**Background**

Workshops that turn short bars and tubes load their lathes with small handling robots. The integrators who build these cells need a compact pneumatic parallel two-jaw gripper with fingers for round work. They compare prices, but a stopped lathe soon costs more than the gripper, so this is a middle-priced product. About 400 a year are wanted. The maker is a small machine shop that mills and turns from bar. The quantity pays for no moulds or dies, and one fitter assembles each gripper by hand.

**Goals**

- Come down over round work of 39 to 50 mm diameter, clamp it, and later let go and lift clear.
- Centre the work between the jaws within 0.3 mm.
- Carry 1.8 kg, held near its middle with its axis in any direction, at accelerations up to 10 m/s². The work may be oily.
- Grip with about 200 N on each jaw at 6 bar. Each jaw travels 8 mm, in 0.1 s or less.
- Run four million cycles between overhauls.
- Let the user change the fingers in the cell with one hand key.

**Constraints**

- Air: 6 bar, at times 8 bar, from a 5/2 valve through two M5 fittings, 10 mm across flats. The cell's check valves hold the pressure at a stop.
- Position sensing: the buyer's 4 mm round magnetic switches, or inductive switches on brackets.
- Mounting: an adapter plate with four M5 screws on 47 x 18 mm and two 7 mm centring sleeves on one diagonal.
- Room, with fingers and over the whole travel but without air fittings: 100 mm along the jaws, 45 mm across them, 130 mm below the mounting face.
- Mass with fingers: 0.9 kg at most.
- Indoors, away from the coolant jet: IP40.

The designer's answer:

**What an oily bar asks of the grip**

The hard case is a bar held with its axis upright while the robot accelerates upwards. Only friction holds it: 1.8 kg x (9.81 + 10) m/s² = 36 N. A V pushes on the bar with two flanks, so 200 N per jaw gives about 431 N of contact force in all. At an oily friction of 0.1 that holds 43 N. The specified grip holds the bar with little to spare, where gripper makers ask for twice the load against a drop. So both V flanks have fine hardened teeth against sliding lengthwise, between grooves 0.4 mm deep and 1 mm apart. They may mark the work, which the buyer must still allow, and oily tests must show a friction of 2 x 36 / 431 = 0.17.

The structure has to stand 8 bar. With the linkage below, that is up to 286 N at each finger, on a 50 mm bar.

**One upright piston, not two lying ones**

Two pistons that push the jaws directly would each need 200 / (0.8 x 0.6) = 417 mm², a bore of 23 mm. Side by side they take 46 mm before any wall, and the room is 45 mm. They would also need a separate link to keep the jaws in step.

One upright piston can drive both jaws through a single cross pin, and that pin does the centring. Two bell cranks turn its vertical motion into jaw travel. The pin acts 22.75 mm from each pivot and the crank's nose 18.7 mm from it, so the piston moves 10.4 mm for 8.3 mm at each jaw.

Allowing 80% through cranks and guide and 25 N of seal drag, 200 N per jaw needs about 436 N of air force. Closing acts on the rod side. A 32 mm bore with a 10 mm rod gives 726 mm² x 0.6 MPa = 435 N. A 25 mm bore would give only about 108 N per jaw.

**Long sliders, side by side**

The work hangs 57 mm below the point where the crank drives the slider, so each slider sees 286 N x 57 mm = 16.3 N m of tilt. Sliders placed end to end could be at most 42 mm long in the 100 mm of room. Even with a rib on both sides, they would load the guide 1.4 times as hard.

So the two sliders lie side by side, each 80 mm long in a 70 mm head. They cover the whole guide at both ends of travel. One rib, 3.5 mm deep, carries each slider. Its peak pressure is 16,300 / (3.5 x 70² / 6) = 5.7 MPa, modest for ground steel on hard-anodised aluminium.

The jaw block sits under both sliders but hangs from one. Its neck is about 10.5 x 9 mm and bends at about 105 MPa. The undercut corner will see more, so it has a 1.5 mm radius.

**Cranks in 3.8 mm of width**

Each crank lies in the plane of its own slider and is guided by a slot in the head. At 8 bar the arm to the nose carries about 140 MPa where it is 5.6 mm wide. The cross pin presses on the fork along a line: 280 N over 3.4 mm, up to the chamfer of a 4 mm pin, gives about 1,230 MPa of contact pressure. That calls for hardened faces, so cranks and sliders are 16MnCr5, milled soft and case-hardened. Nose and notch are only polished, and their 0.12 mm of play is the price.

The slot lies 5.5 mm below the pivot. The crank therefore swings about equally to both sides, 13.2 and 12.5 degrees, and the jaw force stays nearly level over the range of work.

**A V that lets the bar out**

A symmetrical V with 32 degree flanks, deep enough for a 50 mm bar, would leave only about 45 mm between the open tips. The bar could not pass from below. So the lower flank is short and leans only 15 degrees. The tips then open to 51.7 mm and the Vs touch bars from 38.0 to 52.9 mm. Toward the tips the lower flanks alone hold 2 x 200 x tan 15° = 107 N.

The fingers are C45 steel, nickel-plated. Their teeth are cut with a pointed cutter, and the V flanks are induction-hardened before plating. One M8 screw clamps each, and two 3 mm dowels locate it. Tightened to 18 N m, the screw pulls with about 11 kN against 1.9 kN of prying.

**Air, seals and switches in a 40 mm body**

The cylinder is a blind bore in a block 58.5 x 40 x 25.9 mm. Beside the bore the wall is 4 mm, and the roof is 2.4 mm, or 2.1 mm at its air hollow. At the switch slots 2.2 mm is left beside the bore and only 1.2 mm beside the flange. A turned flange closes the bore toward the head and carries the rod's bronze bush. It sits 0.1 mm loose in height so that the seam between cylinder and head closes first. Air pressure then holds it down.

X-rings seal piston and rod, and O-rings seal the parts at rest. Both M5 ports are in one end, 6.5 mm from the edges and 12.9 mm apart, so the fittings turn clear of everything. Each passage enters the bore beyond the seal's travel.

A ring magnet in the piston works switches in two C-slots at the back. M3 threads in the cylinder and M2.5 threads in the slider ends take inductive switches and their flags. The gripper has no cable of its own.

**Made from bar, 400 a year**

Head and cylinder are 6061-T6, milled and hard anodised. The bore is honed before anodising and polished after it. One cutter makes the whole guide in one set-up, and each pair of sliders is ground to its head. Flange, piston, bush, plug and rod are turned. Pins, dowels, seals, the magnet, the piston's PTFE guide ring, the centring sleeves and all screws but the finger screws are bought.

**Putting it together with two hands**

1. The sliders go into the head from opposite ends.
2. Each crank is lowered with tongs. Its pivot pin comes in from the front, stops on a shoulder and is locked by a set screw.
3. The rod's tongue drops between the forks. The drive pin enters through a hole in the back, and a turned plug closes that hole.
4. Flange, piston and cylinder follow from above, then four M4 screws.
5. The fingers go on last.

For overhaul it comes apart in reverse. A hole behind each pivot pin lets it be pushed out.

**Check against the brief**

- Work of 39 to 50 mm from above: met at nominal sizes. The largest bar passes the tips with about 1.5 mm to spare after play.
- Centring within 0.3 mm: to be tested. One common pin drives both jaws, and I expect about 0.2 mm.
- 1.8 kg at 10 m/s², oily: 43 N against 36 N by calculation, not yet twice. The friction is to be tested. Below 0.17 it takes sharper teeth or a larger bore.
- About 200 N per jaw: 198 to 211 N over the range of work, if 80% gets through. To be tested.
- Travel of 8 mm: met at nominal sizes only. A stroke of 10 mm would give 8.03 mm, and play takes up to 0.2 mm of it: 0.12 at the nose and 0.04 each at drive pin and pivot. So the stroke is 10.4 mm. The added part swings the forks further down, where 0.7 of it reaches the jaw: 8.03 + 0.7 x 0.4 - 0.2 = 8.11 mm. That allows a loss of only 0.13 mm of stroke, so bore depth, flange and piston height need tolerances that add up to no more. Further up the forks would touch the rod's bush. At the lowest point they clear the sliders by 0.5 mm.
- Stroke in 0.1 s: 10.4 mm at 150 mm/s takes 0.069 s. To be tested.
- Four million cycles: to be tested.
- Fingers changed with one key: met, a 5 mm key. The screws need fresh threadlocker.
- 8 bar: nominal stresses are about 105 to 140 MPa. Peaks in the fork's eye and the block's undercut, perhaps 300 MPa, are to be set against the steel's fatigue strength and tested.
- Fittings and mounting pattern: met. A fitting's corners need 5.8 mm of the 6.5 mm, and the M5 threads lie on 47 x 18 mm, with two 7 mm sleeves on a diagonal.
- Switches: places provided. Switching is to be tested.
- Room: met, 89 x 40 x 118 mm of 100 x 45 x 130 mm.
- Mass: met by estimate, 0.78 kg of 0.9 kg.
- IP40: to be tested.
- Price: not costed. The cost at 400 a year must be worked out before release.

**What I accept**

- A 39 mm bar leaves 0.52 mm of jaw travel before the piston meets the roof, and play and give use about half of that. The tolerances of stroke, block and V must be set to fit the rest.
- If only one finger touches, its side takes the whole pull and its bending stresses double. With peaks then near 600 MPa this stays open, until fork and neck are worked out for it.
- The guide has no wiper, so chips and coolant must stay away. Whether the cell keeps chips off is a question for the buyer.
- Nothing but air holds the grip. So that a torn hose drops no bar, the instructions ask for the cell's check valve for closing on the adapter plate, beside the lower port, and for hand vents on both lines, between check valve and gripper, for finger changes. The buyer must still agree to both.
- Sliders are no loose spares. They belong to their head.

design.py (build123d, millimetres) builds the pieces and their assembly, and ends with product, the parts list, where each made piece names the folder of its shop programs. Its other words: bodies: what moves as one, the first standing still; joins: how the copies of a body hold; joints: a tree, each at 0 in the pose drawn; flexible: thin and springy; stops: copies that meet at the end of a range; loops: pins that close a linkage; order: each copy with the way it comes from, and how far; show: about six seconds of the product at work; stands: false if it is held, hung or bolted down; mounted: what a wall, door or bench holds; along: threaded on before the wire is fixed; part_of: the larger machine; yearly: how many are made in a year; spec: the ratings, loads, sizes and flows of such a product; drives: what moves each axis; tools: tool points with their payload; tolerances: datums, sizes and fits that matter, by piece.

FILE: design.py
"""Pneumatic two-jaw parallel gripper, size 32, double-acting, with V fingers.

A piston in the cylinder moves a cross pin up and down. The pin rocks two bell cranks in the guide head,
and each crank pushes one of two long sliders that lie side by side. Piston down: the jaws open.
Heights count from the underside of the guide head unless a piece's own origin is named.
"""
from math import asin, atan2, cos, degrees, hypot, pi, radians, sin, tan

from build123d import *


# Threads (ISO 261) and edges
PITCH = {2.5: 0.45, 3: 0.5, 4: 0.7, 5: 0.8, 8: 1.25}
DRILL_POINT = 140
DRILL_PAST_TAP = 2  # pitches of core hole under each blind thread
DRILL_PAST_REAM = 0.6
EDGE = 0.3
QUENCH_R = 0.5  # inside corners of hardened pieces
LEAD_IN, LEAD_IN_ANGLE = 0.5, 30  # where a seal enters a bore
PRESS = 0.02  # interference of pressed dowels, in reamed holes
SLIP = 0.03  # play where a dowel slips or a piece turns on it
PIN_PLAY = 0.02  # pivot pins and drive pin are a push fit

# Guide head
THICK = 40
HEAD_L, HEAD_H, HEAD_CORNER = 70, 30, 2.2
CONE_D = 68.5  # the shoulders fall at 45 degrees from this circle
PIVOT_X, PIVOT_Z, PIVOT_D = 22.75, 23, 6
PIVOT_L, PIVOT_FLOOR_Y = 32, 17.5  # the pin reaches into both side walls and stops on a shoulder in the back one
PIVOT_PILOT, PIVOT_PILOT_L = 5.85, 0.5  # the end of the drilled hole
LOCK, LOCK_L, LOCK_KEY, LOCK_Y = 3, 3, 1.5, 14.5  # a set screw on each pivot pin and on the plug, under the cylinder
SIDE_THREAD, SIDE_THREAD_X, SIDE_THREAD_Z, SIDE_SINK = 5, (-7, 11), 23.5, 5.8  # a pair for side mounting, set off the centre
SIDE_THREAD_DEPTH = 8
POCKET_L, ROD_ROOM_L, POCKET_R = 57.6, 14, 1.6  # a slot guides each crank, and the rod stands between them
TONGS_X, TONGS_L, TONGS_W, TONGS_DEPTH = 14, 11, 4, 7  # room for the tongs that hold a crank while its pin goes in
PLUG_HOLE, PLUG_Z, PLUG_SEAT_D = 4.1, 19.1, 10  # the drive pin goes in by this hole in the back
PLUG_D, PLUG_L, PLUG_HEAD_D, PLUG_HEAD_H = 4, 12.1, 6, 1  # a turned plug fills it up to the pocket's wall
PLUG_GAP, PLUG_BAND = 0.1, 0.05  # the drive pin passes its tip, this far behind the wall; plus or minus on its length, its seat and the wall
DRIFT_D = PLUG_HOLE  # behind each pivot pin, to push it out
PILOT_D, PILOT_H, PILOT_GAP = 20, 2.5, 0.2  # centres the flange
CLOCK_AT, CLOCK_L = (26.25, -13), 6  # dowel between head and cylinder

# Sliders and their guide
SLIDER_L, SLIDER_W, SLIDER_H, SLIDER_DROP = 80, 12, 19, 0.5
GROOVE_Z, GROOVE_H, GROOVE_DEPTH = 3.5, 7.5, 4
# Each pair of sliders is ground to its anodised head, and keeps that head's number: 0.03 to 0.04 of play in height, 0.05 to 0.06 across
RIB_PLAY, GUIDE_PLAY = 0.06, 0.04  # on the rib's height, and on each slider's width; the anodising takes 0.025 of rib and channel
GUIDE_GAP = 0.2  # where nothing bears: over the sliders, and beside the cranks
RIB_DEPTH = GROOVE_DEPTH - QUENCH_R
SLIDER_TOP = SLIDER_H - SLIDER_DROP
CHANNEL_H = SLIDER_TOP + GUIDE_GAP
FLAG_THREAD, FLAG_Y, FLAG_Z, FLAG_SINK = 2.5, 3.3, 16, 3.1  # for a switch flag in each end
FLAG_DEPTH = 4
NOTCH_Z, NOTCH_TOP, NOTCH_FLARE = 1, 6, 21  # takes the crank's nose; over NOTCH_TOP it widens at that angle
RIDGE_Z, RIDGE_X = 11.5, -12  # between notch and recess the slider keeps its full width beside the guide groove
RECESS_X, RECESS_Z, RECESS_R = (-3, 10), 6.5, 2.2  # the floor under fork and rod
SADDLE_L, SADDLE_Z, SADDLE_R = 16, 16.7, 3.2  # lets the drive pin in, and clears the plug
BLOCK_X, BLOCK_T, BLOCK_W, BLOCK_H, BLOCK_GAP = 16.5, 9, 22, 16, 0.7  # inner face at mid-stroke
BLOCK_Z = -SLIDER_DROP - BLOCK_GAP - BLOCK_H / 2
BLOCK_R = 1  # round the block's root
NECK_R, NECK_RELIEF, NECK_RELIEF_H = 1.5, 0.5, 6  # the corner under the other slider is undercut, clear of that slider and of the wheel
BLOCK_THREAD, BLOCK_SINK = 8, 9
DOWEL_D, DOWEL_AT, DOWEL_SINK = 3, [(7.3, 4), (-7.3, -4)], 3.8
DOWEL_L, DOWEL_PILOT = 8, 2.8
DOWEL_PLAY = 0.05  # in the block: takes up 0.04 between the spacings of the two pairs of holes

# Fingers, from the screw's axis on the seat
ROOT_T, FINGER_HOLE, FINGER_EDGE_R = 7, 8.5, 1
LEDGE_GAP = 0.2  # the dowels alone set the finger's height
ROOT_TOP, LEDGE = BLOCK_H / 2 + BLOCK_GAP - BLOCK_R, BLOCK_H / 2 + LEDGE_GAP
SHOULDER, TAPER_ANGLE, TAPER_R, BLADE_W = 10, 35, 16, 7.5
WAIST = SHOULDER + (BLOCK_W - BLADE_W) / 2 / tan(radians(TAPER_ANGLE))
VEE_AT, VEE_HALF, VEE_ANGLE, VEE_R = 41, 14.5, 32, 10  # the smallest work meets the V well before the piston reaches its stop
LIP_ANGLE, LIP_L, TIP_LAND = 15, 9.5, 2  # the V's lower flank is short and shallow, so that the work passes the open tips
FINGER_L = VEE_AT + LIP_L + TIP_LAND
VEE_SLOPE, LIP_SLOPE = tan(radians(VEE_ANGLE)), tan(radians(LIP_ANGLE))
VEE_MEAN, VEE_TILT = radians(VEE_ANGLE + LIP_ANGLE) / 2, radians(VEE_ANGLE - LIP_ANGLE) / 2
VEE_X = BLOCK_T - VEE_HALF * VEE_SLOPE + VEE_R / cos(radians(VEE_ANGLE))  # centre of the V's round root
APEX_X, APEX_Z = VEE_X - VEE_R * cos(VEE_TILT) / cos(VEE_MEAN), -VEE_AT + VEE_R * sin(VEE_TILT) / cos(VEE_MEAN)  # where the flanks would meet
TIP_X = APEX_X + (APEX_Z + VEE_AT + LIP_L) * LIP_SLOPE
TOOTH_PITCH, TOOTH_DEPTH, TOOTH_OVER, TEETH_FROM = 1, 0.4, 0.05, 6  # grooves along both flanks, starting this far from the apex; the flanks are induction-hardened
SCREW_HEAD_D, SCREW_HEAD_H, SCREW_HEAD_R, SCREW_L, SCREW_TIP, SOCKET_AF = 14.5, 6.3, 0.7, 18, 0.8, 5
SCREW_THREAD_L, SCREW_NECK_R, SOCKET_DEPTH, SOCKET_DRILL_DEPTH = 14, 0.5, 3.5, 4.2

# Cylinder, from its underside
CYL_L, CYL_H, CYL_CORNER = 58.5, 25.9, 1.7
BORE = 32
ROOF, FLANGE_D, FLANGE_H = 2.4, 34, 4.5
FLANGE_SEAT = FLANGE_H + 0.1  # so that the seam closes first; the air holds the flange down on the head
BORE_TOP = CYL_H - ROOF
VENT_D, VENT_X, VENT_DEPTH = 12, 9.5, 0.3  # a hollow in the roof lets the air past the piston's stop ring
NICHE_X, NICHE_Z, NICHE_R = -10.75, 17.6, 1  # a stepped niche in the front
NICHE_STEPS = [(7, 1), (3.5, 3)]  # wide, deep
SLOT_X, SLOT_Y, SLOT_D, SLOT_MOUTH = 10, 17.7, 4.2, 3  # two C-slots in the back for 4 mm magnetic switches
HOLDER_THREAD, HOLDER_SINK = 3, 3.8  # for the holders of inductive switches, which see the sliders' flags
HOLDER_FRONT_X, HOLDER_FRONT_Z, HOLDER_END_Y, HOLDER_END_Z = -22.75, (4.7, 14.7), 7.3, 11.6
HOLDER_DEPTH = 5
BOLT, BOLT_L, BOLT_X, BOLT_Y, BOLT_DEPTH = 4, 30, 16.5, 15, 10.2  # cylinder to head
BOLT_HOLE, BOLT_SEAT_D, BOLT_SEAT_DEPTH = 4.5, 7.5, 4.4  # for ISO 4762 M4
BOLT_HEAD = (7, 4, 3)  # across, high, key
MOUNT_THREAD, MOUNT_X, MOUNT_Y, MOUNT_DEPTH = 5, 23.5, 9, 9  # to the robot's adapter plate
SLEEVE_D, SLEEVE_BORE, SLEEVE_H, SLEEVE_SEAT = 7, 5.3, 3, 1.6  # standard centring sleeves for M5 (ZBH-7)
PORT_THREAD, PORT_DEPTH = 5, 6  # M5 air ports in the right end (ISO 16030)
PORT_EDGE = 6.5  # a fitting of 10 across flats turns clear of the head, the adapter plate and its neighbour
PORT_Z = (PORT_EDGE, CYL_H - PORT_EDGE)  # close, open
PASSAGE_Z, PASSAGE_RISE, PASSAGE_D = (5.3, 22.7), (0, 20), 1.2  # height and angle at the bore; the passages set the top speed
PASSAGE_L, PASSAGE_PAST = 7, 0.5  # from inside the port to the bore, and on into it

# Bell cranks, from the pivot
CRANK_T, CRANK_PLAY, HUB_R = 3.8, 0.1, 5
NOSE_ARM, NOSE_D, NECK_W, ARM_W, CRANK_R, CROOK_R = 18.7, 6, 3.8, 8, 3.3, 5  # CROOK_R: between the two arms
NOSE_PLAY = 0.12
FORK_DROP, FORK_KNEE, FORK_ROOT, FORK_L = 5.5, 16, 21, 26
FORK_ABOVE, FORK_BELOW, FORK_TIP_W = 5.2, 6, 7  # from the slot's middle, at its root; and across the tips
FORK_EYE = 4.3  # the slot ends in a reamed eye, where the wheel runs out
DRIVE_PIN_D, DRIVE_PIN_L = 4, 11.8  # a needle roller (DIN 5402); it floats between the pocket's walls

# Piston rod, from the drive pin
ROD_D, ROD_PLAY, ROD_L = 10, 0.05, 24  # the bush closes by 0.02 as it is pressed in
TONGUE_T, TONGUE_BELOW, TONGUE_ABOVE = 4, 4.5, 6.8
ROD_THREAD, ROD_SCREW_L, ROD_THREAD_DEPTH = 5, 12, 9.5
BUTTON_HEAD = (9.5, 2.75, 3)  # ISO 7380 M5: across, high, key
CRANK_Y = TONGUE_T / 2 + CRANK_PLAY  # a crank's inner face
POCKET_Y = CRANK_Y + CRANK_T + CRANK_PLAY
CRANK_SLOT = CRANK_T + 2 * CRANK_PLAY
MID_CRANK = CRANK_Y + CRANK_T / 2
RECESS_DEPTH = CRANK_Y + CRANK_T + GUIDE_GAP
PLUG_SEAT_Y = POCKET_Y + PLUG_GAP + PLUG_L

# Piston, from its lower stop face
PISTON_D, PISTON_H, PISTON_LAND = 31.7, 8.6, 0.8
STOP_H, STOP_D = 0.5, (16, 28)  # raised stop faces let the air in behind the piston
ROD_SEAT, PISTON_HOLE = 1.5, 5.5
BAND_D, BAND_W = 28.9, 2.5  # groove of the guide ring (ISO 10766)
BAND_T, BAND_PLAY, BAND_GAP = 1.5, 0.1, 1  # the ring: 1.55 thick less its tolerance, and split
MAGNET_D, MAGNET_BORE, MAGNET_H, MAGNET_PLAY, MAGNET_SEAT = 25, 16, 2.5, 0.1, 3

# Seals: bore, cord, groove diameter, groove width. The two that slide are X-rings, squeezed 10 to 12%; the two at rest are O-rings, squeezed 20%
PISTON_SEAL = (28.3, 1.78, 28.8, 2.1)  # AS568-024
ROD_SEAL = (9.7, 1.78, 13.1, 2.1)  # a worn one is drawn out through the bush
FLANGE_SEAL = (31, 1.5, 31.6, 2)
SCREW_SEAL = (5.5, 1, 7.6, 0.8)  # a face seal on the rod's end
LOBE_R, HOLLOW_R, HOLLOW_DEPTH = 0.4, 0.6, 0.2  # an X-ring's lips, and the hollows between them that keep the grease
BAND_Z = STOP_H + PISTON_LAND
PISTON_SEAL_Z = BAND_Z + BAND_W + PISTON_LAND

# Flange, from its seat on the head
FLANGE_PLAY, FLANGE_SEAL_Z, FLANGE_LIP_D = 0.07, 1.4, 10.4
BUSH_D, BUSH_H, BUSH_PRESS = 15, 4, 0.04
PILOT_PLAY = 0.12  # the anodising and the pressed bush take half of it

# Stroke and pose
STROKE = BORE_TOP - FLANGE_H - PISTON_H
PIN_LOW = HEAD_H + FLANGE_H + ROD_SEAT - ROD_L
JAW_POSE = 1.3  # each jaw stands this far inside its mid-stroke
LIFT = FINGER_L - BLOCK_Z  # the head's underside over the floor


def swing(pin_z):
    """The cranks' angle toward closed, in radians, with the drive pin at that height."""
    rise = pin_z - PIVOT_Z
    return atan2(rise, PIVOT_X) + asin(FORK_DROP / hypot(PIVOT_X, rise))


SWING_POSE = asin(JAW_POSE / NOSE_ARM)
PIN_Z = PIVOT_Z + PIVOT_X * tan(SWING_POSE) - FORK_DROP / cos(SWING_POSE)
PISTON_Z = PIN_Z + ROD_L - ROD_SEAT
SWING_ENDS = (swing(PIN_LOW), swing(PIN_LOW + STROKE))
CORNERS = ((1, 1), (-1, 1), (-1, -1), (1, -1))
BOLTS_AT = [(i * BOLT_X, j * BOLT_Y) for i, j in CORNERS]
MOUNTS_AT = [(i * MOUNT_X, j * MOUNT_Y) for i, j in CORNERS]
SLEEVES_AT = MOUNTS_AT[::2]
PIVOTS_AT = [(-PIVOT_X, PIVOT_Z), (PIVOT_X, PIVOT_Z)]
LOCKS = [*[(x, z, PIVOT_D) for x, z in PIVOTS_AT], (0, PLUG_Z, PLUG_D)]  # x, z and diameter of each pin that a set screw holds
TONGS_AT = [(-TONGS_X, -MID_CRANK), (TONGS_X, MID_CRANK)]
SLOTS_AT = [(-SLOT_X, SLOT_Y), (SLOT_X, SLOT_Y)]
PASSAGES = [Plane((BORE / 2, 0, z), z_dir=(cos(radians(rise)), 0, -sin(radians(rise)))).offset(PASSAGE_L) for z, rise in zip(PASSAGE_Z, PASSAGE_RISE)]
ON_FLOOR = (Align.CENTER, Align.CENTER, Align.MIN)


def point_of(d):
    """Length of a drill's point."""
    return d / 2 / tan(radians(DRILL_POINT / 2))


def turned(outline):
    """A solid about z from (radius, z) corners."""
    with BuildPart() as solid:
        with BuildSketch(Plane.XZ):
            with BuildLine():
                Polyline(*outline, close=True)
            make_face()
        revolve(axis=Axis.Z)
    return solid.part


def tapped_hole(d, depth, sink=None, flat=False):
    """A countersunk blind thread, down from z = 0, with its core hole."""
    sink, core, drilled = sink or d + 2 * EDGE, d - PITCH[d], depth + DRILL_PAST_TAP * PITCH[d]
    return turned([(0, 0), (sink / 2, 0), (d / 2, (d - sink) / 2), (d / 2, -depth), (core / 2, -depth), (core / 2, -drilled),
                   (0, -drilled - (0 if flat else point_of(core)))])


def dowel_hole(d, depth):
    """A chamfered, reamed blind hole, down from z = 0, with the end of its pilot hole."""
    pilot, drilled = DOWEL_PILOT, depth + DRILL_PAST_REAM
    return turned([(0, 0), (d / 2 + EDGE, 0), (d / 2, -EDGE), (d / 2, -depth), (pilot / 2, -depth), (pilot / 2, -drilled),
                   (0, -drilled - point_of(pilot))])


def seat_hole(d, depth):
    """A chamfered seat with a flat floor, down from z = 0."""
    return turned([(0, 0), (d / 2 + EDGE, 0), (d / 2, -EDGE), (d / 2, -depth), (0, -depth)])


def housing_plan(length, corner):
    with BuildSketch() as plan:
        Rectangle(length, THICK)
        chamfer(plan.vertices(), corner)
    return plan.sketch


def pocket_plan():
    """The head's pocket from above: the rod's room, and a slot to each side for a crank."""
    half = [(-POCKET_L / 2, -POCKET_Y), (ROD_ROOM_L / 2, -POCKET_Y), (ROD_ROOM_L / 2, POCKET_Y - CRANK_SLOT), (POCKET_L / 2, POCKET_Y - CRANK_SLOT)]
    with BuildSketch() as plan:
        Polygon(*half, *[(-x, -y) for x, y in half], align=None)
        fillet(plan.vertices(), POCKET_R)
    return plan.sketch


def make_guide_head():
    with BuildPart() as head:
        extrude(housing_plan(HEAD_L, HEAD_CORNER), HEAD_H)
        add(turned([(0, 0), (CONE_D / 2 + HEAD_H, 0), (CONE_D / 2, HEAD_H), (0, HEAD_H)]), mode=Mode.INTERSECT)
        # Channel, with a guide rib on each wall
        with BuildSketch(Plane.YZ):
            Rectangle(2 * SLIDER_W, CHANNEL_H, align=(Align.CENTER, Align.MIN))
            with Locations((SLIDER_W, GROOVE_Z + GROOVE_H / 2), (-SLIDER_W, GROOVE_Z + GROOVE_H / 2)):
                Rectangle(2 * RIB_DEPTH, GROOVE_H - RIB_PLAY, mode=Mode.SUBTRACT)
        extrude(amount=HEAD_L, both=True, mode=Mode.SUBTRACT)
        # Crank pocket
        extrude(Plane.XY.offset(CHANNEL_H) * pocket_plan(), HEAD_H, dir=(0, 0, 1), mode=Mode.SUBTRACT)
        with BuildSketch(Plane.XY.offset(HEAD_H)), Locations(*TONGS_AT):
            SlotOverall(TONGS_L, TONGS_W, rotation=90)
        extrude(amount=-TONGS_DEPTH, mode=Mode.SUBTRACT)
        with Locations((0, 0, HEAD_H)):
            add(seat_hole(PILOT_D, PILOT_H + PILOT_GAP), mode=Mode.SUBTRACT)
        with Locations(*[(x, y, HEAD_H) for x, y in BOLTS_AT]):
            add(tapped_hole(BOLT, BOLT_DEPTH), mode=Mode.SUBTRACT)
        with Locations((*CLOCK_AT, HEAD_H)):
            add(dowel_hole(DOWEL_D - PRESS, CLOCK_L / 2), mode=Mode.SUBTRACT)
        # Pivot holes, reamed in line from the front, and the two mounting threads between them
        seat, floor = (PIVOT_D + PIN_PLAY) / 2, -THICK / 2 - PIVOT_FLOOR_Y
        with Locations(Plane.XZ.offset(THICK / 2)):
            with Locations(*PIVOTS_AT):
                add(turned([(0, 0), (seat + EDGE, 0), (seat, -EDGE), (seat, floor + PIVOT_PILOT_L), (PIVOT_PILOT / 2, floor + PIVOT_PILOT_L),
                            (PIVOT_PILOT / 2, floor), (DRIFT_D / 2, floor), (DRIFT_D / 2, -THICK), (0, -THICK)]), mode=Mode.SUBTRACT)
            with Locations(*[(x, SIDE_THREAD_Z) for x in SIDE_THREAD_X]):
                add(tapped_hole(SIDE_THREAD, SIDE_THREAD_DEPTH, SIDE_SINK), mode=Mode.SUBTRACT)
        # Hole for the drive pin with the plug's seat, and the threads of the set screws
        with Locations(Plane((0, PLUG_SEAT_Y, PLUG_Z), z_dir=(0, 1, 0))):
            CounterSinkHole(PLUG_HOLE / 2, PLUG_HOLE / 2 + LEAD_IN, PLUG_SEAT_Y, 90)
            Cylinder(PLUG_SEAT_D / 2, THICK, align=ON_FLOOR, mode=Mode.SUBTRACT)
        for x, z, _ in LOCKS:
            with Locations((x, LOCK_Y, HEAD_H)):
                CounterSinkHole(LOCK / 2, LOCK / 2 + EDGE, HEAD_H - z, 90)
    return head.part


def make_cylinder():
    lead = LEAD_IN / tan(radians(LEAD_IN_ANGLE))
    with BuildPart() as cylinder:
        extrude(housing_plan(CYL_L, CYL_CORNER), CYL_H)
        chamfer(cylinder.edges().filter_by(Plane.XY), EDGE)
        # Blind bore with the flange's seat
        add(turned([(0, 0), (FLANGE_D / 2 + LEAD_IN, 0), (FLANGE_D / 2, lead), (FLANGE_D / 2, FLANGE_SEAT), (BORE / 2 + LEAD_IN, FLANGE_SEAT),
                    (BORE / 2, FLANGE_SEAT + lead), (BORE / 2, BORE_TOP), (0, BORE_TOP)]), mode=Mode.SUBTRACT)
        with Locations((VENT_X, 0, BORE_TOP)):
            Cylinder(VENT_D / 2, VENT_DEPTH, align=ON_FLOOR, mode=Mode.SUBTRACT)
        with Locations(Plane.XY.rotated((180, 0, 0)).shift_origin((*CLOCK_AT, 0))):
            add(dowel_hole(DOWEL_D + SLIP, CLOCK_L / 2 + EDGE), mode=Mode.SUBTRACT)
        # Mounting face
        with Locations(*[(x, y, CYL_H) for x, y in BOLTS_AT]):
            CounterBoreHole(BOLT_HOLE / 2, BOLT_SEAT_D / 2, BOLT_SEAT_DEPTH, CYL_H)
        with Locations(*[(x, y, CYL_H) for x, y in MOUNTS_AT]):
            add(tapped_hole(MOUNT_THREAD, MOUNT_DEPTH), mode=Mode.SUBTRACT)
        with Locations(*[(x, y, CYL_H) for x, y in SLEEVES_AT]):
            add(seat_hole(SLEEVE_D + SLIP, SLEEVE_SEAT), mode=Mode.SUBTRACT)
        # Air ports, each with a passage that enters the bore beyond the seal's travel
        with Locations(Plane.YZ.offset(CYL_L / 2)), Locations(*[(0, z) for z in PORT_Z]):
            add(tapped_hole(PORT_THREAD, PORT_DEPTH, flat=True), mode=Mode.SUBTRACT)
        with Locations(*PASSAGES):
            Cylinder(PASSAGE_D / 2, PASSAGE_L + PASSAGE_PAST, align=(Align.CENTER, Align.CENTER, Align.MAX), mode=Mode.SUBTRACT)
        # Niche in the front
        with BuildSketch(Plane.XY.offset(NICHE_Z)), Locations((NICHE_X, -THICK / 2)):
            for width, depth in NICHE_STEPS:
                with Locations((0, depth)):
                    RectangleRounded(width, depth + 2 * NICHE_R, NICHE_R, align=(Align.CENTER, Align.MAX))
        extrude(amount=CYL_H, mode=Mode.SUBTRACT)
        # C-slots
        with BuildSketch(), Locations(*SLOTS_AT):
            Circle(SLOT_D / 2)
            Rectangle(SLOT_MOUTH, SLOT_D, align=(Align.CENTER, Align.MIN))
        extrude(amount=CYL_H, mode=Mode.SUBTRACT)
        # Threads for switch holders
        holder = tapped_hole(HOLDER_THREAD, HOLDER_DEPTH, HOLDER_SINK)
        with Locations(Plane.XZ.offset(THICK / 2)), Locations(*[(HOLDER_FRONT_X, z) for z in HOLDER_FRONT_Z]):
            add(holder, mode=Mode.SUBTRACT)
        with Locations(Plane((-CYL_L / 2, HOLDER_END_Y, HOLDER_END_Z), z_dir=(-1, 0, 0))):
            add(holder, mode=Mode.SUBTRACT)
    return cylinder.part


def recess_corners():
    """(x, z) along the wall of a slider's recess, from over its top: the flared notch, the ridge, the floor under fork and rod."""
    outer, inner, flare, top = -PIVOT_X - NOSE_D / 2, -PIVOT_X + NOSE_D / 2, tan(radians(NOTCH_FLARE)), SLIDER_TOP + 2 * RECESS_R
    return [(outer - (top - NOTCH_TOP) * flare, top), (outer, NOTCH_TOP), (outer, NOTCH_Z), (inner, NOTCH_Z), (inner, NOTCH_TOP),
            (inner + (RIDGE_Z - NOTCH_TOP) * flare, RIDGE_Z), (RIDGE_X, RIDGE_Z), (RECESS_X[0], RECESS_Z), (RECESS_X[1], RECESS_Z), (RECESS_X[1], top)]


def recess_outline():
    with BuildSketch() as outline:
        Polygon(*recess_corners(), align=None)
        fillet(outline.vertices(), RECESS_R)
    return outline.sketch


def slider_pocket(outline, depth, corner):
    """A pocket in a slider's inner side, from an outline in x and z; its floor lies at y = -depth and has that radius."""
    with BuildPart() as pocket:
        extrude(Plane.XZ.offset(depth) * outline, depth + BLOCK_W, dir=(0, 1, 0))
        fillet(pocket.edges().group_by(Axis.Y)[0], corner)
    return pocket.part


def make_slider():
    """The near slider at mid-stroke; the far one is the same piece, turned about z."""
    block_mid = -BLOCK_X - BLOCK_T / 2
    with BuildPart() as slider:
        # Bar and jaw block, rounded where they meet; then the bar is cut to its width
        with Locations((0, 0, -SLIDER_DROP)):
            Box(SLIDER_L, THICK, SLIDER_H, align=ON_FLOOR)
        with BuildSketch(Plane.XY.offset(-SLIDER_DROP)) as plan:
            with Locations((block_mid, 0)):
                Rectangle(BLOCK_T, BLOCK_W)
            chamfer(plan.vertices(), EDGE)
        extrude(amount=-BLOCK_GAP - BLOCK_H)
        chamfer(slider.edges().group_by(Axis.Z)[0], EDGE)
        fillet(slider.faces().filter_by(Plane.XY).sort_by(Axis.Z)[1].inner_wires()[0].edges(), BLOCK_R)
        with BuildSketch(Plane.YZ):
            with Locations((-GUIDE_PLAY / 2, -SLIDER_DROP)):
                Rectangle(THICK, SLIDER_H, align=Align.MIN)
            with Locations((GUIDE_PLAY / 2 - SLIDER_W, 0)):
                Rectangle(THICK, 2 * SLIDER_H, align=(Align.MAX, Align.CENTER))
        extrude(amount=SLIDER_L, both=True, mode=Mode.SUBTRACT)
        chamfer(slider.edges().filter_by(Axis.Z).filter_by_position(Axis.Z, 0, SLIDER_TOP), EDGE)
        # The block reaches under the other slider, and clears it by BLOCK_GAP
        with BuildSketch(mode=Mode.PRIVATE) as relief, Locations((block_mid, BLOCK_Z + (BLOCK_H + NECK_RELIEF_H) / 2)):
            SlotCenterToCenter(BLOCK_T + 2 * BLOCK_R, NECK_RELIEF_H)
        add(slider_pocket(relief.sketch, NECK_RELIEF, NECK_R), mode=Mode.SUBTRACT)
        # Guide groove, flared at both ends to find the rib
        with BuildSketch(Plane.YZ), Locations((-SLIDER_W, GROOVE_Z + GROOVE_H / 2)):
            RectangleRounded(2 * GROOVE_DEPTH, GROOVE_H, QUENCH_R)
        extrude(amount=SLIDER_L, both=True, mode=Mode.SUBTRACT)
        for way in (1, -1):
            with BuildSketch(Plane.YZ.offset(way * SLIDER_L / 2)), Locations((-SLIDER_W, GROOVE_Z + GROOVE_H / 2)):
                RectangleRounded(2 * (GROOVE_DEPTH + EDGE), GROOVE_H + 2 * EDGE, QUENCH_R + EDGE)
            with BuildSketch(Plane.YZ.offset(way * (SLIDER_L / 2 - EDGE))), Locations((-SLIDER_W, GROOVE_Z + GROOVE_H / 2)):
                RectangleRounded(2 * GROOVE_DEPTH, GROOVE_H, QUENCH_R)
            loft(ruled=True, mode=Mode.SUBTRACT)
        # Room for crank and rod, with the notch that the crank's nose drives, and the saddle across the top
        add(slider_pocket(recess_outline(), RECESS_DEPTH, QUENCH_R), mode=Mode.SUBTRACT)
        with BuildSketch(Plane.XZ), Locations((0, SADDLE_Z)):
            RectangleRounded(SADDLE_L, SLIDER_H, SADDLE_R, align=(Align.CENTER, Align.MIN))
        extrude(amount=SLIDER_W, mode=Mode.SUBTRACT)
        for x, way in ((-BLOCK_X, 1), (-BLOCK_X - BLOCK_T, -1)):
            with Locations(Plane((x, 0, BLOCK_Z), z_dir=(way, 0, 0))):
                CounterSinkHole(BLOCK_THREAD / 2, BLOCK_SINK / 2, BLOCK_T, 90)
            with Locations(*[Plane((x, y, BLOCK_Z + z), z_dir=(way, 0, 0)) for y, z in DOWEL_AT]):
                CounterSinkHole((DOWEL_D + DOWEL_PLAY) / 2, DOWEL_SINK / 2, BLOCK_T, 90)
        with Locations(*[Plane((way * SLIDER_L / 2, -FLAG_Y, FLAG_Z), z_dir=(way, 0, 0)) for way in (1, -1)]):
            add(tapped_hole(FLAG_THREAD, FLAG_DEPTH, FLAG_SINK), mode=Mode.SUBTRACT)
    return slider.part


def finger_front():
    """A finger seen along its screw: the root narrows to the blade."""
    side = [(BLOCK_W / 2, ROOT_TOP), (BLOCK_W / 2, -SHOULDER), (BLADE_W / 2, -WAIST), (BLADE_W / 2, -FINGER_L)]
    with BuildSketch() as front:
        Polygon(*[(-y, z) for y, z in side], *side[::-1], align=None)
        fillet(front.vertices().group_by(Axis.Y)[1], TAPER_R)
    return front.sketch


def finger_side():
    """A finger seen from the side: the stepped seat, the V with its round root, and the sloping back."""
    with BuildSketch() as side:
        Polygon((0, ROOT_TOP), (-ROOT_T, ROOT_TOP), (-ROOT_T, -VEE_AT), (-ROOT_T + (FINGER_L - VEE_AT) * VEE_SLOPE, -FINGER_L),
                (TIP_X, -FINGER_L), (TIP_X, -VEE_AT - LIP_L), (APEX_X, APEX_Z), (BLOCK_T, -VEE_AT + VEE_HALF), (BLOCK_T, -LEDGE), (0, -LEDGE), align=None)
        fillet(side.vertices().sort_by_distance((APEX_X, APEX_Z, 0))[0], VEE_R)
    return side.sketch


def make_finger():
    with BuildPart() as finger:
        extrude(Plane.YZ * finger_front(), BLOCK_T + ROOT_T, both=True)
        extrude(Plane.XZ * finger_side(), BLOCK_W, both=True, mode=Mode.INTERSECT)
        long_edges = finger.edges().filter_by(lambda e: e.bounding_box().size.Z > 1e-3)
        fillet(long_edges.filter_by(lambda e: abs(e.center().X) > 1e-3 or e.center().Z < -LEDGE), FINGER_EDGE_R)
        # Grooves along both flanks of the V; the teeth left between them hold the work lengthwise
        half = TOOTH_DEPTH + TOOTH_OVER
        for angle, way in ((VEE_ANGLE, 1), (LIP_ANGLE, -1)):
            flank = Plane((APEX_X, 0, APEX_Z), x_dir=(0, way, 0), z_dir=(sin(radians(angle)), 0, way * cos(radians(angle))))
            with BuildSketch(flank.offset(TEETH_FROM)), Locations(*[(i * TOOTH_PITCH, 0) for i in range(-2, 3)]):
                Polygon((-half, -TOOTH_OVER), (half, -TOOTH_OVER), (0, TOOTH_DEPTH), align=None)
            extrude(amount=FINGER_L, mode=Mode.SUBTRACT)
        with Locations(Plane.YZ):
            CounterSinkHole(FINGER_HOLE / 2, FINGER_HOLE / 2 + EDGE, ROOT_T, 90)
            with Locations(*DOWEL_AT):
                add(dowel_hole(DOWEL_D - PRESS, DOWEL_L / 2), mode=Mode.SUBTRACT)
        with Locations(Plane((-ROOT_T, 0, 0), z_dir=(-1, 0, 0))):
            CounterSinkHole(FINGER_HOLE / 2, FINGER_HOLE / 2 + EDGE, ROOT_T, 90)
    return finger.part


def make_finger_screw():
    """M8 screw with a larger head than DIN 7984, which fits as a spare; the head stands on z = 0. Its tip stands 2 mm out of the jaw block."""
    with BuildPart() as screw:
        Cylinder(SCREW_HEAD_D / 2, SCREW_HEAD_H, align=ON_FLOOR)
        fillet(screw.edges().sort_by(Axis.Z)[-1], SCREW_HEAD_R)
        chamfer(screw.edges().sort_by(Axis.Z)[0], EDGE)
        Cylinder(BLOCK_THREAD / 2, SCREW_L, align=(Align.CENTER, Align.CENTER, Align.MAX))
        chamfer(screw.edges().sort_by(Axis.Z)[0], SCREW_TIP)
        fillet(screw.edges().filter_by_position(Axis.Z, 0, 0).sort_by(SortBy.RADIUS)[0], SCREW_NECK_R)
        floor = SCREW_HEAD_H - SOCKET_DRILL_DEPTH
        add(turned([(0, SCREW_HEAD_H), (SOCKET_AF / 2, SCREW_HEAD_H), (SOCKET_AF / 2, floor), (0, floor - point_of(SOCKET_AF))]), mode=Mode.SUBTRACT)
        with BuildSketch(Plane.XY.offset(SCREW_HEAD_H)):
            RegularPolygon((SOCKET_AF + SLIP) / 2, 6, major_radius=False)  # for a 5 mm key, ISO 2936
        extrude(amount=-SOCKET_DEPTH, mode=Mode.SUBTRACT)
    return screw.part


def crank_outline():
    """A bell crank about its pivot, before the slot is cut: the fork along +x, the nose toward -y."""
    with BuildSketch() as outline:
        Circle(HUB_R)
        Polygon((-ARM_W / 2, 0), (-NECK_W / 2, -NOSE_ARM), (NECK_W / 2, -NOSE_ARM), (ARM_W / 2, 0), align=None)
        with Locations((0, -NOSE_ARM)):
            Circle((NOSE_D - NOSE_PLAY) / 2)
        knee = (FORK_KNEE, -FORK_DROP + FORK_ABOVE)
        touch = atan2(knee[1], knee[0]) + pi / 2 - asin(HUB_R / hypot(*knee))
        Polygon((0, -HUB_R), (FORK_ROOT, -FORK_DROP - FORK_BELOW), (FORK_L, -FORK_DROP - FORK_TIP_W / 2), (FORK_L, -FORK_DROP + FORK_TIP_W / 2),
                (FORK_ROOT, knee[1]), knee, (HUB_R * cos(touch), HUB_R * sin(touch)), align=None)
        for corners, radius in (([knee, (HUB_R, -HUB_R)], CROOK_R),
                                ([(-HUB_R, -HUB_R), (-NECK_W / 2, -NOSE_ARM + NOSE_D / 2), (NECK_W / 2, -NOSE_ARM + NOSE_D / 2)], CRANK_R)):
            fillet([outline.vertices().sort_by_distance((*at, 0))[0] for at in corners], radius)
    return outline.sketch


def make_bell_crank():
    with BuildPart() as crank:
        extrude(crank_outline(), CRANK_T / 2, both=True)
        chamfer(crank.edges().filter_by(Plane.XY), EDGE)
        with BuildSketch(), Locations((FORK_ROOT, -FORK_DROP)):
            Circle(FORK_EYE / 2)
            Rectangle(FORK_L, DRIVE_PIN_D + SLIP, align=(Align.MIN, Align.CENTER))
        extrude(amount=CRANK_T, both=True, mode=Mode.SUBTRACT)
        for face in (Plane.XY.offset(CRANK_T / 2), Plane.YX.offset(CRANK_T / 2)):
            with Locations(face):
                CounterSinkHole((PIVOT_D + SLIP) / 2, (PIVOT_D + SLIP) / 2 + EDGE, CRANK_T, 90)
    return crank.part


def ring(outer, bore, height, edge=0.0):
    """A plain ring on z = 0."""
    with BuildPart() as part:
        Cylinder(outer / 2, height, align=ON_FLOOR)
        Hole(bore / 2)
        if edge:
            chamfer(part.edges().filter_by(GeomType.CIRCLE), edge)
    return part.part


def make_rod_bush():
    return ring(BUSH_D + BUSH_PRESS, ROD_D, BUSH_H, EDGE)


def make_piston_rod():
    with BuildPart() as rod:
        with Locations((0, 0, -TONGUE_BELOW)):
            Cylinder((ROD_D - ROD_PLAY) / 2, ROD_L + TONGUE_BELOW, align=ON_FLOOR)
        chamfer(rod.edges().filter_by(GeomType.CIRCLE), LEAD_IN)
        with BuildSketch(Plane.YZ), Locations(*[(way * (TONGUE_T + ROD_D) / 2, TONGUE_ABOVE) for way in (1, -1)]):
            RectangleRounded(ROD_D, ROD_L, QUENCH_R, align=(Align.CENTER, Align.MAX))
        extrude(amount=ROD_D, both=True, mode=Mode.SUBTRACT)
        with Locations(Plane.ZX.offset(TONGUE_T / 2)):
            CounterSinkHole((DRIVE_PIN_D + PIN_PLAY) / 2, DRIVE_PIN_D / 2 + EDGE, TONGUE_T, 90)
        with Locations((0, 0, ROD_L)):
            add(tapped_hole(ROD_THREAD, ROD_THREAD_DEPTH, ROD_THREAD + EDGE), mode=Mode.SUBTRACT)
    return rod.part


def make_piston():
    top, seal_floor, recess = PISTON_H - STOP_H, ROD_SEAT + SCREW_SEAL[3], (MAGNET_D + MAGNET_PLAY) / 2
    with BuildPart() as piston:
        add(turned([(ROD_D / 2 + EDGE, 0), (STOP_D[0] / 2, 0), (STOP_D[0] / 2, STOP_H), (PISTON_D / 2 - EDGE, STOP_H), (PISTON_D / 2, STOP_H + EDGE),
                    (PISTON_D / 2, top - EDGE), (PISTON_D / 2 - EDGE, top), (STOP_D[1] / 2, top), (STOP_D[1] / 2, PISTON_H),
                    (recess + EDGE, PISTON_H), (recess, PISTON_H - EDGE), (recess, PISTON_H - MAGNET_SEAT), (PISTON_HOLE / 2, PISTON_H - MAGNET_SEAT),
                    (PISTON_HOLE / 2, seal_floor), (SCREW_SEAL[2] / 2, seal_floor), (SCREW_SEAL[2] / 2, ROD_SEAT), (ROD_D / 2, ROD_SEAT), (ROD_D / 2, EDGE)]))
        for z, root, width in ((BAND_Z, BAND_D, BAND_W), (PISTON_SEAL_Z, *PISTON_SEAL[2:])):
            with Locations((0, 0, z)):
                add(ring(BORE, root, width), mode=Mode.SUBTRACT)
    return piston.part


def make_flange():
    rim, pilot, seat = (FLANGE_D - FLANGE_PLAY) / 2, (PILOT_D - PILOT_PLAY) / 2, BUSH_H - PILOT_H
    with BuildPart() as flange:
        add(turned([(BUSH_D / 2 + EDGE, -PILOT_H), (pilot - EDGE, -PILOT_H), (pilot, -PILOT_H + EDGE), (pilot, 0), (rim - EDGE, 0), (rim, EDGE),
                    (rim, FLANGE_H - EDGE), (rim - EDGE, FLANGE_H), (FLANGE_LIP_D / 2, FLANGE_H), (FLANGE_LIP_D / 2, seat + ROD_SEAL[3]),
                    (ROD_SEAL[2] / 2, seat + ROD_SEAL[3]), (ROD_SEAL[2] / 2, seat), (BUSH_D / 2, seat), (BUSH_D / 2, -PILOT_H + EDGE)]))
        with Locations((0, 0, FLANGE_SEAL_Z)):
            add(ring(FLANGE_D, *FLANGE_SEAL[2:]), mode=Mode.SUBTRACT)
    return flange.part


def make_plug():
    with BuildPart() as plug:
        Cylinder(PLUG_HEAD_D / 2, PLUG_HEAD_H, align=ON_FLOOR)
        chamfer(plug.edges().sort_by(Axis.Z)[-1], LEAD_IN)
        Cylinder(PLUG_D / 2, PLUG_L, align=(Align.CENTER, Align.CENTER, Align.MAX))
        chamfer(plug.edges().sort_by(Axis.Z)[0], LEAD_IN)
    return plug.part


# Bought parts
def make_dowel(d, length):
    with BuildPart() as dowel:
        Cylinder(d / 2, length, align=ON_FLOOR)
        chamfer(dowel.edges().filter_by(GeomType.CIRCLE), d / 10)
    return dowel.part


def make_o_ring(bore, cord):
    with BuildPart() as o_ring:
        Torus((bore + cord) / 2, cord / 2)
    return o_ring.part


def make_x_ring(inner, outer, cord):
    """An X-ring as it lies in the middle of a gland between those two diameters."""
    with BuildPart() as x_ring:
        with BuildSketch(Plane.XZ), Locations(((inner + outer) / 4, 0)):
            RectangleRounded(cord, cord, LOBE_R)
            with PolarLocations(cord / 2 + HOLLOW_R - HOLLOW_DEPTH, 4):
                Circle(HOLLOW_R, mode=Mode.SUBTRACT)
        revolve(axis=Axis.Z)
    return x_ring.part


def make_set_screw(d, length, key):
    with BuildPart() as screw:
        Cylinder(d / 2, length, align=(Align.CENTER, Align.CENTER, Align.MAX))
        chamfer(screw.edges().sort_by(Axis.Z)[0], LEAD_IN)
        with BuildSketch():
            RegularPolygon(key / 2, 6, major_radius=False)
        extrude(amount=-length * 0.4, mode=Mode.SUBTRACT)
    return screw.part


def make_socket_screw(d, length, head_d, head_h, key, button=False):
    with BuildPart() as screw:
        Cylinder(head_d / 2, head_h, align=ON_FLOOR)
        fillet(screw.edges().sort_by(Axis.Z)[-1], head_h * (0.85 if button else 0.1))
        Cylinder(d / 2, length, align=(Align.CENTER, Align.CENTER, Align.MAX))
        chamfer(screw.edges().sort_by(Axis.Z)[0], LEAD_IN)
        with BuildSketch(Plane.XY.offset(head_h)):
            RegularPolygon(key / 2, 6, major_radius=False)
        extrude(amount=-head_h * 0.55, mode=Mode.SUBTRACT)
    return screw.part


def make_guide_ring():
    with BuildPart() as band:
        add(ring(BAND_D + 2 * BAND_T, BAND_D, BAND_W - BAND_PLAY))
        Box(BAND_GAP, BORE, BORE, align=(Align.CENTER, Align.MIN, Align.CENTER), mode=Mode.SUBTRACT)
    return band.part

if __name__ == "__main__":
    head, cylinder, slider, finger, finger_screw = make_guide_head(), make_cylinder(), make_slider(), make_finger(), make_finger_screw()
    crank, rod, piston, flange, bush = make_bell_crank(), make_piston_rod(), make_piston(), make_flange(), make_rod_bush()
    pivot, lock, finger_dowel = make_dowel(PIVOT_D, PIVOT_L), make_set_screw(LOCK, LOCK_L, LOCK_KEY), make_dowel(DOWEL_D, DOWEL_L)
    bolt, sleeve = make_socket_screw(BOLT, BOLT_L, *BOLT_HEAD), ring(SLEEVE_D, SLEEVE_BORE, SLEEVE_H, EDGE)
    rod_seal, piston_seal = make_x_ring(ROD_D - ROD_PLAY, ROD_SEAL[2], ROD_SEAL[1]), make_x_ring(PISTON_SEAL[2], BORE, PISTON_SEAL[1])

    base = Location((0, 0, LIFT))
    seam, on_rod, on_piston = base * Pos(0, 0, HEAD_H), base * Pos(0, 0, PIN_Z), base * Pos(0, 0, PISTON_Z)
    sides = [base, base * Rot(0, 0, 180)]
    pivots = [side * Pos(-PIVOT_X, 0, PIVOT_Z) * Rot(90, 0, 0) for side in sides]
    seats = [side * Pos(JAW_POSE - BLOCK_X - BLOCK_T, 0, BLOCK_Z) for side in sides]
    assembly = Compound(children=[
        base * head,  # Guide head-1
        seam * cylinder,  # Cylinder-1
        *[seam * Pos(x, y, CYL_H - BOLT_SEAT_DEPTH) * bolt for x, y in BOLTS_AT],  # Housing screw
        seam * Pos(*CLOCK_AT, -CLOCK_L / 2) * make_dowel(DOWEL_D, CLOCK_L),  # Housing dowel-1
        *[seam * Pos(x, y, CYL_H - SLEEVE_SEAT) * sleeve for x, y in SLEEVES_AT],  # Centring sleeve
        seam * flange,  # Flange-1
        seam * Pos(0, 0, -PILOT_H) * bush,  # Rod bush-1
        seam * Pos(0, 0, BUSH_H - PILOT_H + ROD_SEAL[3] / 2) * rod_seal,  # Rod seal-1
        seam * Pos(0, 0, FLANGE_SEAL_Z + FLANGE_SEAL[3] / 2) * make_o_ring(*FLANGE_SEAL[:2]),  # Flange seal-1
        on_rod * rod,  # Piston rod-1
        on_rod * Rot(90, 0, 0) * Pos(0, 0, -DRIVE_PIN_L / 2) * make_dowel(DRIVE_PIN_D, DRIVE_PIN_L),  # Drive pin-1
        on_piston * piston,  # Piston-1
        on_piston * Pos(0, 0, PISTON_H - MAGNET_SEAT) * make_socket_screw(ROD_THREAD, ROD_SCREW_L, *BUTTON_HEAD, button=True),  # Piston screw-1
        on_piston * Pos(0, 0, ROD_SEAT + SCREW_SEAL[3] / 2) * make_o_ring(*SCREW_SEAL[:2]),  # Screw seal-1
        on_piston * Pos(0, 0, PISTON_SEAL_Z + PISTON_SEAL[3] / 2) * piston_seal,  # Piston seal-1
        on_piston * Pos(0, 0, BAND_Z + BAND_PLAY / 2) * make_guide_ring(),  # Guide ring-1
        on_piston * Pos(0, 0, PISTON_H - MAGNET_SEAT) * ring(MAGNET_D, MAGNET_BORE, MAGNET_H),  # Magnet ring-1
        *[base * Pos(x, PIVOT_FLOOR_Y, z) * Rot(90, 0, 0) * pivot for x, z in PIVOTS_AT],  # Pivot pin
        base * Pos(0, PLUG_SEAT_Y, PLUG_Z) * Rot(-90, 0, 0) * make_plug(),  # Plug-1
        *[base * Pos(x, LOCK_Y, z + d / 2 + LOCK_L) * lock for x, z, d in LOCKS],  # Set screw
        *[at * Pos(0, 0, MID_CRANK) * Rot(0, 0, degrees(SWING_POSE)) * crank for at in pivots],  # Bell crank
        *[side * Pos(JAW_POSE, 0, 0) * slider for side in sides],  # Slider
        *[seat * finger for seat in seats],  # Finger
        *[seat * Pos(-DOWEL_L / 2, y, z) * Rot(0, 90, 0) * finger_dowel for seat in seats for y, z in DOWEL_AT],  # Finger dowel
        *[seat * Pos(-ROOT_T, 0, 0) * Rot(0, -90, 90) * finger_screw for seat in seats],  # Finger screw
    ])

# Air at 6 bar (3 to 8) from the host's 5/2 valve: the upper port opens the jaws, the lower one closes them.
# The gripper has no electrics of its own; the ring magnet works the host's switches in the two C-slots.
# Round work of 39 to 50 mm passes the open tips and is clamped in the Vs; other work takes other fingers.
WORKING_BAR, MOST_BAR, WORK_D = 6, 8, 44
SEAL_DRAG, EFFICIENCY = 25, 0.8  # N; and what greased cranks and guide pass on, with the work in the V
PULL, MOST_PULL = (round(pi / 4 * (BORE**2 - ROD_D**2) * bar / 10) - SEAL_DRAG for bar in (WORKING_BAR, MOST_BAR))  # N on the rod, closing
GRIP, MOST_GRIP = (round(pull / 2 * PIVOT_X / NOSE_ARM * EFFICIENCY) for pull in (PULL, MOST_PULL))  # N on each jaw, at mid-stroke
PISTON_RANGE = [PIN_LOW - PIN_Z, PIN_LOW + STROKE - PIN_Z]
CRANK_RANGE = [degrees(end - SWING_POSE) for end in SWING_ENDS]
JAW_RANGE = [NOSE_ARM * sin(end) - JAW_POSE for end in SWING_ENDS]
GRIP_Z = LIFT + BLOCK_Z + APEX_Z - WORK_D / 2 * sin(VEE_TILT) / cos(VEE_MEAN)  # the axis of a bar of WORK_D
SIDES = [("left", 1, -1), ("right", 2, 1)]  # name, number of its copies, the way it opens along x
UP, DOWN = [0, 0, 1], [0, 0, -1]


def o_ring(seal):
    return {"bought": f"ORING {seal[0]}x{seal[1]}", "material": "rubber NBR", "finish": "black rubber"}


def x_ring(seal):
    return {**o_ring(seal), "bought": f"X-ring seal {seal[0]} x {seal[1]}"}


def hardened(name, d, length):
    return {"bought": f"{name} {d} x {length}", "material": "bearing steel 100Cr6", "finish": "steel"}


def thread(d, start, end, male=False):
    return {"male": male, "d": d, "pitch": PITCH[d], "from": start, "to": end}


product = {
    "name": "Pneumatic parallel gripper, size 32",
    "yearly": 400,
    "part_of": "handling robot",
    "stands": False,
    "mounted": ["Cylinder-1"],
    "pieces": {
        "Guide head": {"folder": "guide_head", "material": "aluminium 6061-T6", "finish": "#4d4d4b anodised aluminium"},
        "Cylinder": {"folder": "cylinder", "material": "aluminium 6061-T6", "finish": "#4d4d4b anodised aluminium"},
        "Slider": {"folder": "slider", "material": "case-hardening steel 16MnCr5", "finish": "#a19e98 ground steel",
                   "threads": [thread(BLOCK_THREAD, [-BLOCK_X - BLOCK_T, 0, BLOCK_Z], [-BLOCK_X, 0, BLOCK_Z])]},
        "Finger": {"folder": "finger", "material": "steel C45", "finish": "#b8aa90 nickel"},
        "Finger screw": {"folder": "finger_screw", "material": "alloy steel 42CrMo4", "finish": "#9c998f nickel",
                         "threads": [thread(BLOCK_THREAD, [0, 0, SCREW_THREAD_L - SCREW_L], [0, 0, -SCREW_L], male=True)]},
        "Bell crank": {"folder": "bell_crank", "material": "case-hardening steel 16MnCr5", "finish": "steel"},
        "Piston rod": {"folder": "piston_rod", "material": "stainless steel 420", "finish": "stainless steel"},
        "Piston": {"folder": "piston", "material": "aluminium 6061-T6", "finish": "aluminium"},
        "Flange": {"folder": "flange", "material": "aluminium 6061-T6", "finish": "aluminium"},
        "Rod bush": {"folder": "rod_bush", "material": "phosphor bronze", "finish": "bronze"},
        "Plug": {"folder": "plug", "material": "stainless steel 303", "finish": "stainless steel"},
        "Housing screw": {"bought": f"ISO4762 M{BOLT}x{BOLT_L}"},
        "Piston screw": {"bought": f"ISO7380 M{ROD_THREAD}x{ROD_SCREW_L}"},
        "Set screw": {"bought": f"ISO4026 M{LOCK}x{LOCK_L}"},
        "Housing dowel": {"bought": f"ISO2338 {DOWEL_D}x{CLOCK_L}"},
        "Finger dowel": hardened("hardened dowel pin ISO 8734", DOWEL_D, DOWEL_L),
        "Pivot pin": hardened("hardened dowel pin ISO 8734", PIVOT_D, PIVOT_L),
        "Drive pin": hardened("hardened needle roller DIN 5402 NRB", DRIVE_PIN_D, DRIVE_PIN_L),  # of the sort 0 to -0.002
        "Centring sleeve": {"bought": f"centring sleeve {SLEEVE_D} x {SLEEVE_BORE} x {SLEEVE_H}", "material": "stainless steel 303", "finish": "stainless steel"},
        "Piston seal": x_ring(PISTON_SEAL),
        "Flange seal": o_ring(FLANGE_SEAL),
        "Rod seal": x_ring(ROD_SEAL),
        "Screw seal": o_ring(SCREW_SEAL),
        "Guide ring": {"bought": f"split piston guide ring for a groove {BORE} x {BAND_D} x {BAND_W}", "material": "PTFE", "finish": "brown plastic", "flexible": True},
        "Magnet ring": {"bought": f"bonded ring magnet {MAGNET_D} x {MAGNET_BORE} x {MAGNET_H}", "material": "bonded NdFeB", "finish": "black plastic", "grams": 4.3},
    },
    "tolerances": {
        "Plug": {"datums": [[(PLUG_D + PLUG_HEAD_D) / 4, 0, 0]], "features": [{"at": [0, 0, -PLUG_L], "place": PLUG_BAND}]},
        "Guide head": {"features": [{"at": [PLUG_HOLE, y, PLUG_Z + 1], "place": PLUG_BAND} for y in (PLUG_SEAT_Y, POCKET_Y)]},
    },
    "bodies": {
        "housing": ["Guide head-1", "Cylinder-1"],
        "piston": ["Piston-1", "Piston rod-1", "Drive pin-1", "Piston screw-1", "Screw seal-1", "Piston seal-1", "Guide ring-1", "Magnet ring-1"],
        **{f"{side} crank": [f"Bell crank-{n}"] for side, n, _ in SIDES},
        **{f"{side} jaw": [f"Slider-{n}", f"Finger-{n}", f"Finger screw-{n}", f"Finger dowel-{2 * n - 1}", f"Finger dowel-{2 * n}"] for side, n, _ in SIDES},
    },
    "joins": [
        ["Rod bush-1", "Flange-1", "press"],
        ["Housing dowel-1", "Guide head-1", "press"],
        ["Magnet ring-1", "Piston-1", "glue"],
        *[[f"Centring sleeve-{n}", "Cylinder-1", "rests"] for n in (1, 2)],  # captive under the host's adapter plate
        *[[f"Finger dowel-{n}", f"Finger-{(n + 1) // 2}", "press"] for n in (1, 2, 3, 4)],
    ],
    "joints": [
        {"name": "piston", "type": "slide", "on": "housing", "moves": "piston", "at": [0, 0, LIFT + PISTON_Z], "axis": UP, "range": PISTON_RANGE},
        *[{"name": f"{side} crank", "type": "hinge", "on": "housing", "moves": f"{side} crank",
           "at": [way * PIVOT_X, way * MID_CRANK, LIFT + PIVOT_Z], "axis": [0, way, 0], "range": CRANK_RANGE} for side, _, way in SIDES],
        *[{"name": f"{side} jaw", "type": "slide", "on": "housing", "moves": f"{side} jaw",
           "at": [0, way * SLIDER_W / 2, LIFT + GROOVE_Z + GROOVE_H / 2], "axis": [-way, 0, 0], "range": JAW_RANGE} for side, _, way in SIDES],
    ],
    "stops": [
        {"joint": "piston", "at": PISTON_RANGE[0], "between": ["Piston-1", "Flange-1"]},
        {"joint": "piston", "at": PISTON_RANGE[1], "between": ["Piston-1", "Cylinder-1"]},
    ],
    "loops": [
        *[{"between": [f"{side} crank", "piston"], "type": "slot", "at": [0, way * MID_CRANK, LIFT + PIN_Z], "axis": [0, 1, 0],
           "along": [-way * cos(SWING_POSE), 0, sin(SWING_POSE)]} for side, _, way in SIDES],
        *[{"between": [f"{side} jaw", f"{side} crank"], "type": "slot", "axis": [0, 1, 0], "along": UP,
           "at": [way * (PIVOT_X - JAW_POSE), way * MID_CRANK, LIFT + PIVOT_Z - NOSE_ARM * cos(SWING_POSE)]} for side, _, way in SIDES],
    ],
    # Rated for closing; opening, on the whole bore, gives 12% more
    "drives": [{"joint": "piston", "by": ["Cylinder-1", "Piston-1"], "rated": PULL, "peak": MOST_PULL, "speed": 150}],
    # The grip centre stands still between the Vs, and both fingers share the load
    "tools": [{"on": "Finger-1", "at": [0, 0, GRIP_Z], "payload_kg": 1.8}],
    # Guide, cranks, bore and seals go together greased
    "order": [
        {"put": ["Guide head-1"]},
        *[{"put": [f"Slider-{n}"], "from": [way, 0, 0], "travel": SLIDER_L} for _, n, way in SIDES],
        # With the sliders set by their overhang, each nose finds its notch, and both forks line up with the plug's hole
        *[step for n in (1, 2) for step in (
            {"put": [f"Bell crank-{n}"], "from": UP, "travel": 35},
            {"put": [f"Pivot pin-{n}"], "from": [0, -1, 0], "travel": 40},
            {"put": [f"Set screw-{n}"], "from": UP, "travel": 10})],  # with threadlocker, 0.3 N m
        {"put": ["Piston rod-1"], "from": UP, "travel": 20},
        {"put": ["Drive pin-1"], "from": [0, 1, 0], "travel": 30},
        {"put": ["Plug-1"], "from": [0, 1, 0], "travel": 20},
        {"put": ["Set screw-3"], "from": UP, "travel": 15},  # with threadlocker, 0.3 N m
        {"put": ["Housing dowel-1"], "from": UP, "travel": 10},
        {"group": "flange", "steps": [
            {"put": ["Flange-1"]},
            {"put": ["Rod seal-1"], "from": DOWN, "travel": 10},
            {"put": ["Rod bush-1"], "from": DOWN, "travel": 10},
            {"put": ["Flange seal-1"], "from": UP, "travel": 10}]},
        {"put": ["@flange"], "from": UP, "travel": 25},
        {"group": "piston", "steps": [
            {"put": ["Piston-1"]},
            {"put": ["Magnet ring-1"], "from": UP, "travel": 10},
            # Seal and guide ring are spread over the lands
            {"put": ["Piston seal-1"], "from": UP, "travel": 10},
            {"put": ["Guide ring-1"], "from": DOWN, "travel": 10},
            {"put": ["Screw seal-1"], "from": DOWN, "travel": 10}]},
        {"put": ["@piston"], "from": UP, "travel": 15},
        {"put": ["Piston screw-1"], "from": UP, "travel": 20},  # with threadlocker, 2 N m
        {"put": ["Cylinder-1"], "from": UP, "travel": 30},
        {"put": [f"Housing screw-{n}" for n in (1, 2, 3, 4)], "from": UP, "travel": 40},  # with threadlocker, 2 N m
        {"put": ["Centring sleeve-1", "Centring sleeve-2"], "from": UP, "travel": 10},
        *[step for side, n, way in SIDES for step in (
            {"group": f"{side} finger", "steps": [
                {"put": [f"Finger-{n}"]},
                {"put": [f"Finger dowel-{2 * n - 1}", f"Finger dowel-{2 * n}"], "from": [-way, 0, 0], "travel": 15}]},
            {"put": [f"@{side} finger"], "from": [way, 0, 0], "travel": 30},
            {"put": [f"Finger screw-{n}"], "from": [way, 0, 0], "travel": 30})],  # with threadlocker, 18 N m
    ],
    "show": [
        {"move": {"piston": PISTON_RANGE[0]}, "seconds": 1},
        {"move": {"piston": PISTON_RANGE[1]}, "seconds": 1.2},
        {"move": {"piston": PISTON_RANGE[0]}, "seconds": 1.2},
        {"move": {"piston": PISTON_RANGE[1]}, "seconds": 1.2},
        {"move": {"piston": PISTON_RANGE[0]}, "seconds": 0.8},
        {"move": {"piston": 0}, "seconds": 0.8},
    ],
    "spec": {
        "grams": 780,
        "ip": 40,
        # Each jaw takes half of the rod's pull
        "work": [{"drive": "piston", "by": "fluid", "out": f"{side} jaw", "travel": 8, "newtons": GRIP, "rated": PULL / 2} for side, _, _ in SIDES],
        "loads": [{"in": "Cylinder-1", "bar": MOST_BAR},
                  *[{"on": f"Finger-{n}", "newtons": MOST_GRIP, "way": [way, 0, 0], "at": [way * (BLOCK_X + BLOCK_T - VEE_X + VEE_R - JAW_POSE), 0, GRIP_Z]}
                    for _, n, way in SIDES]],
        "flows": [{"of": "air", "bar": WORKING_BAR, "bore": PASSAGE_D,
                   "in": [CYL_L / 2 - 1, 0, LIFT + HEAD_H + port], "out": [BORE / 2 - 2, 0, LIFT + HEAD_H + passage]} for port, passage in zip(PORT_Z, PASSAGE_Z)],
        "mates": [["Cylinder-1", "M5"]],
    },
}
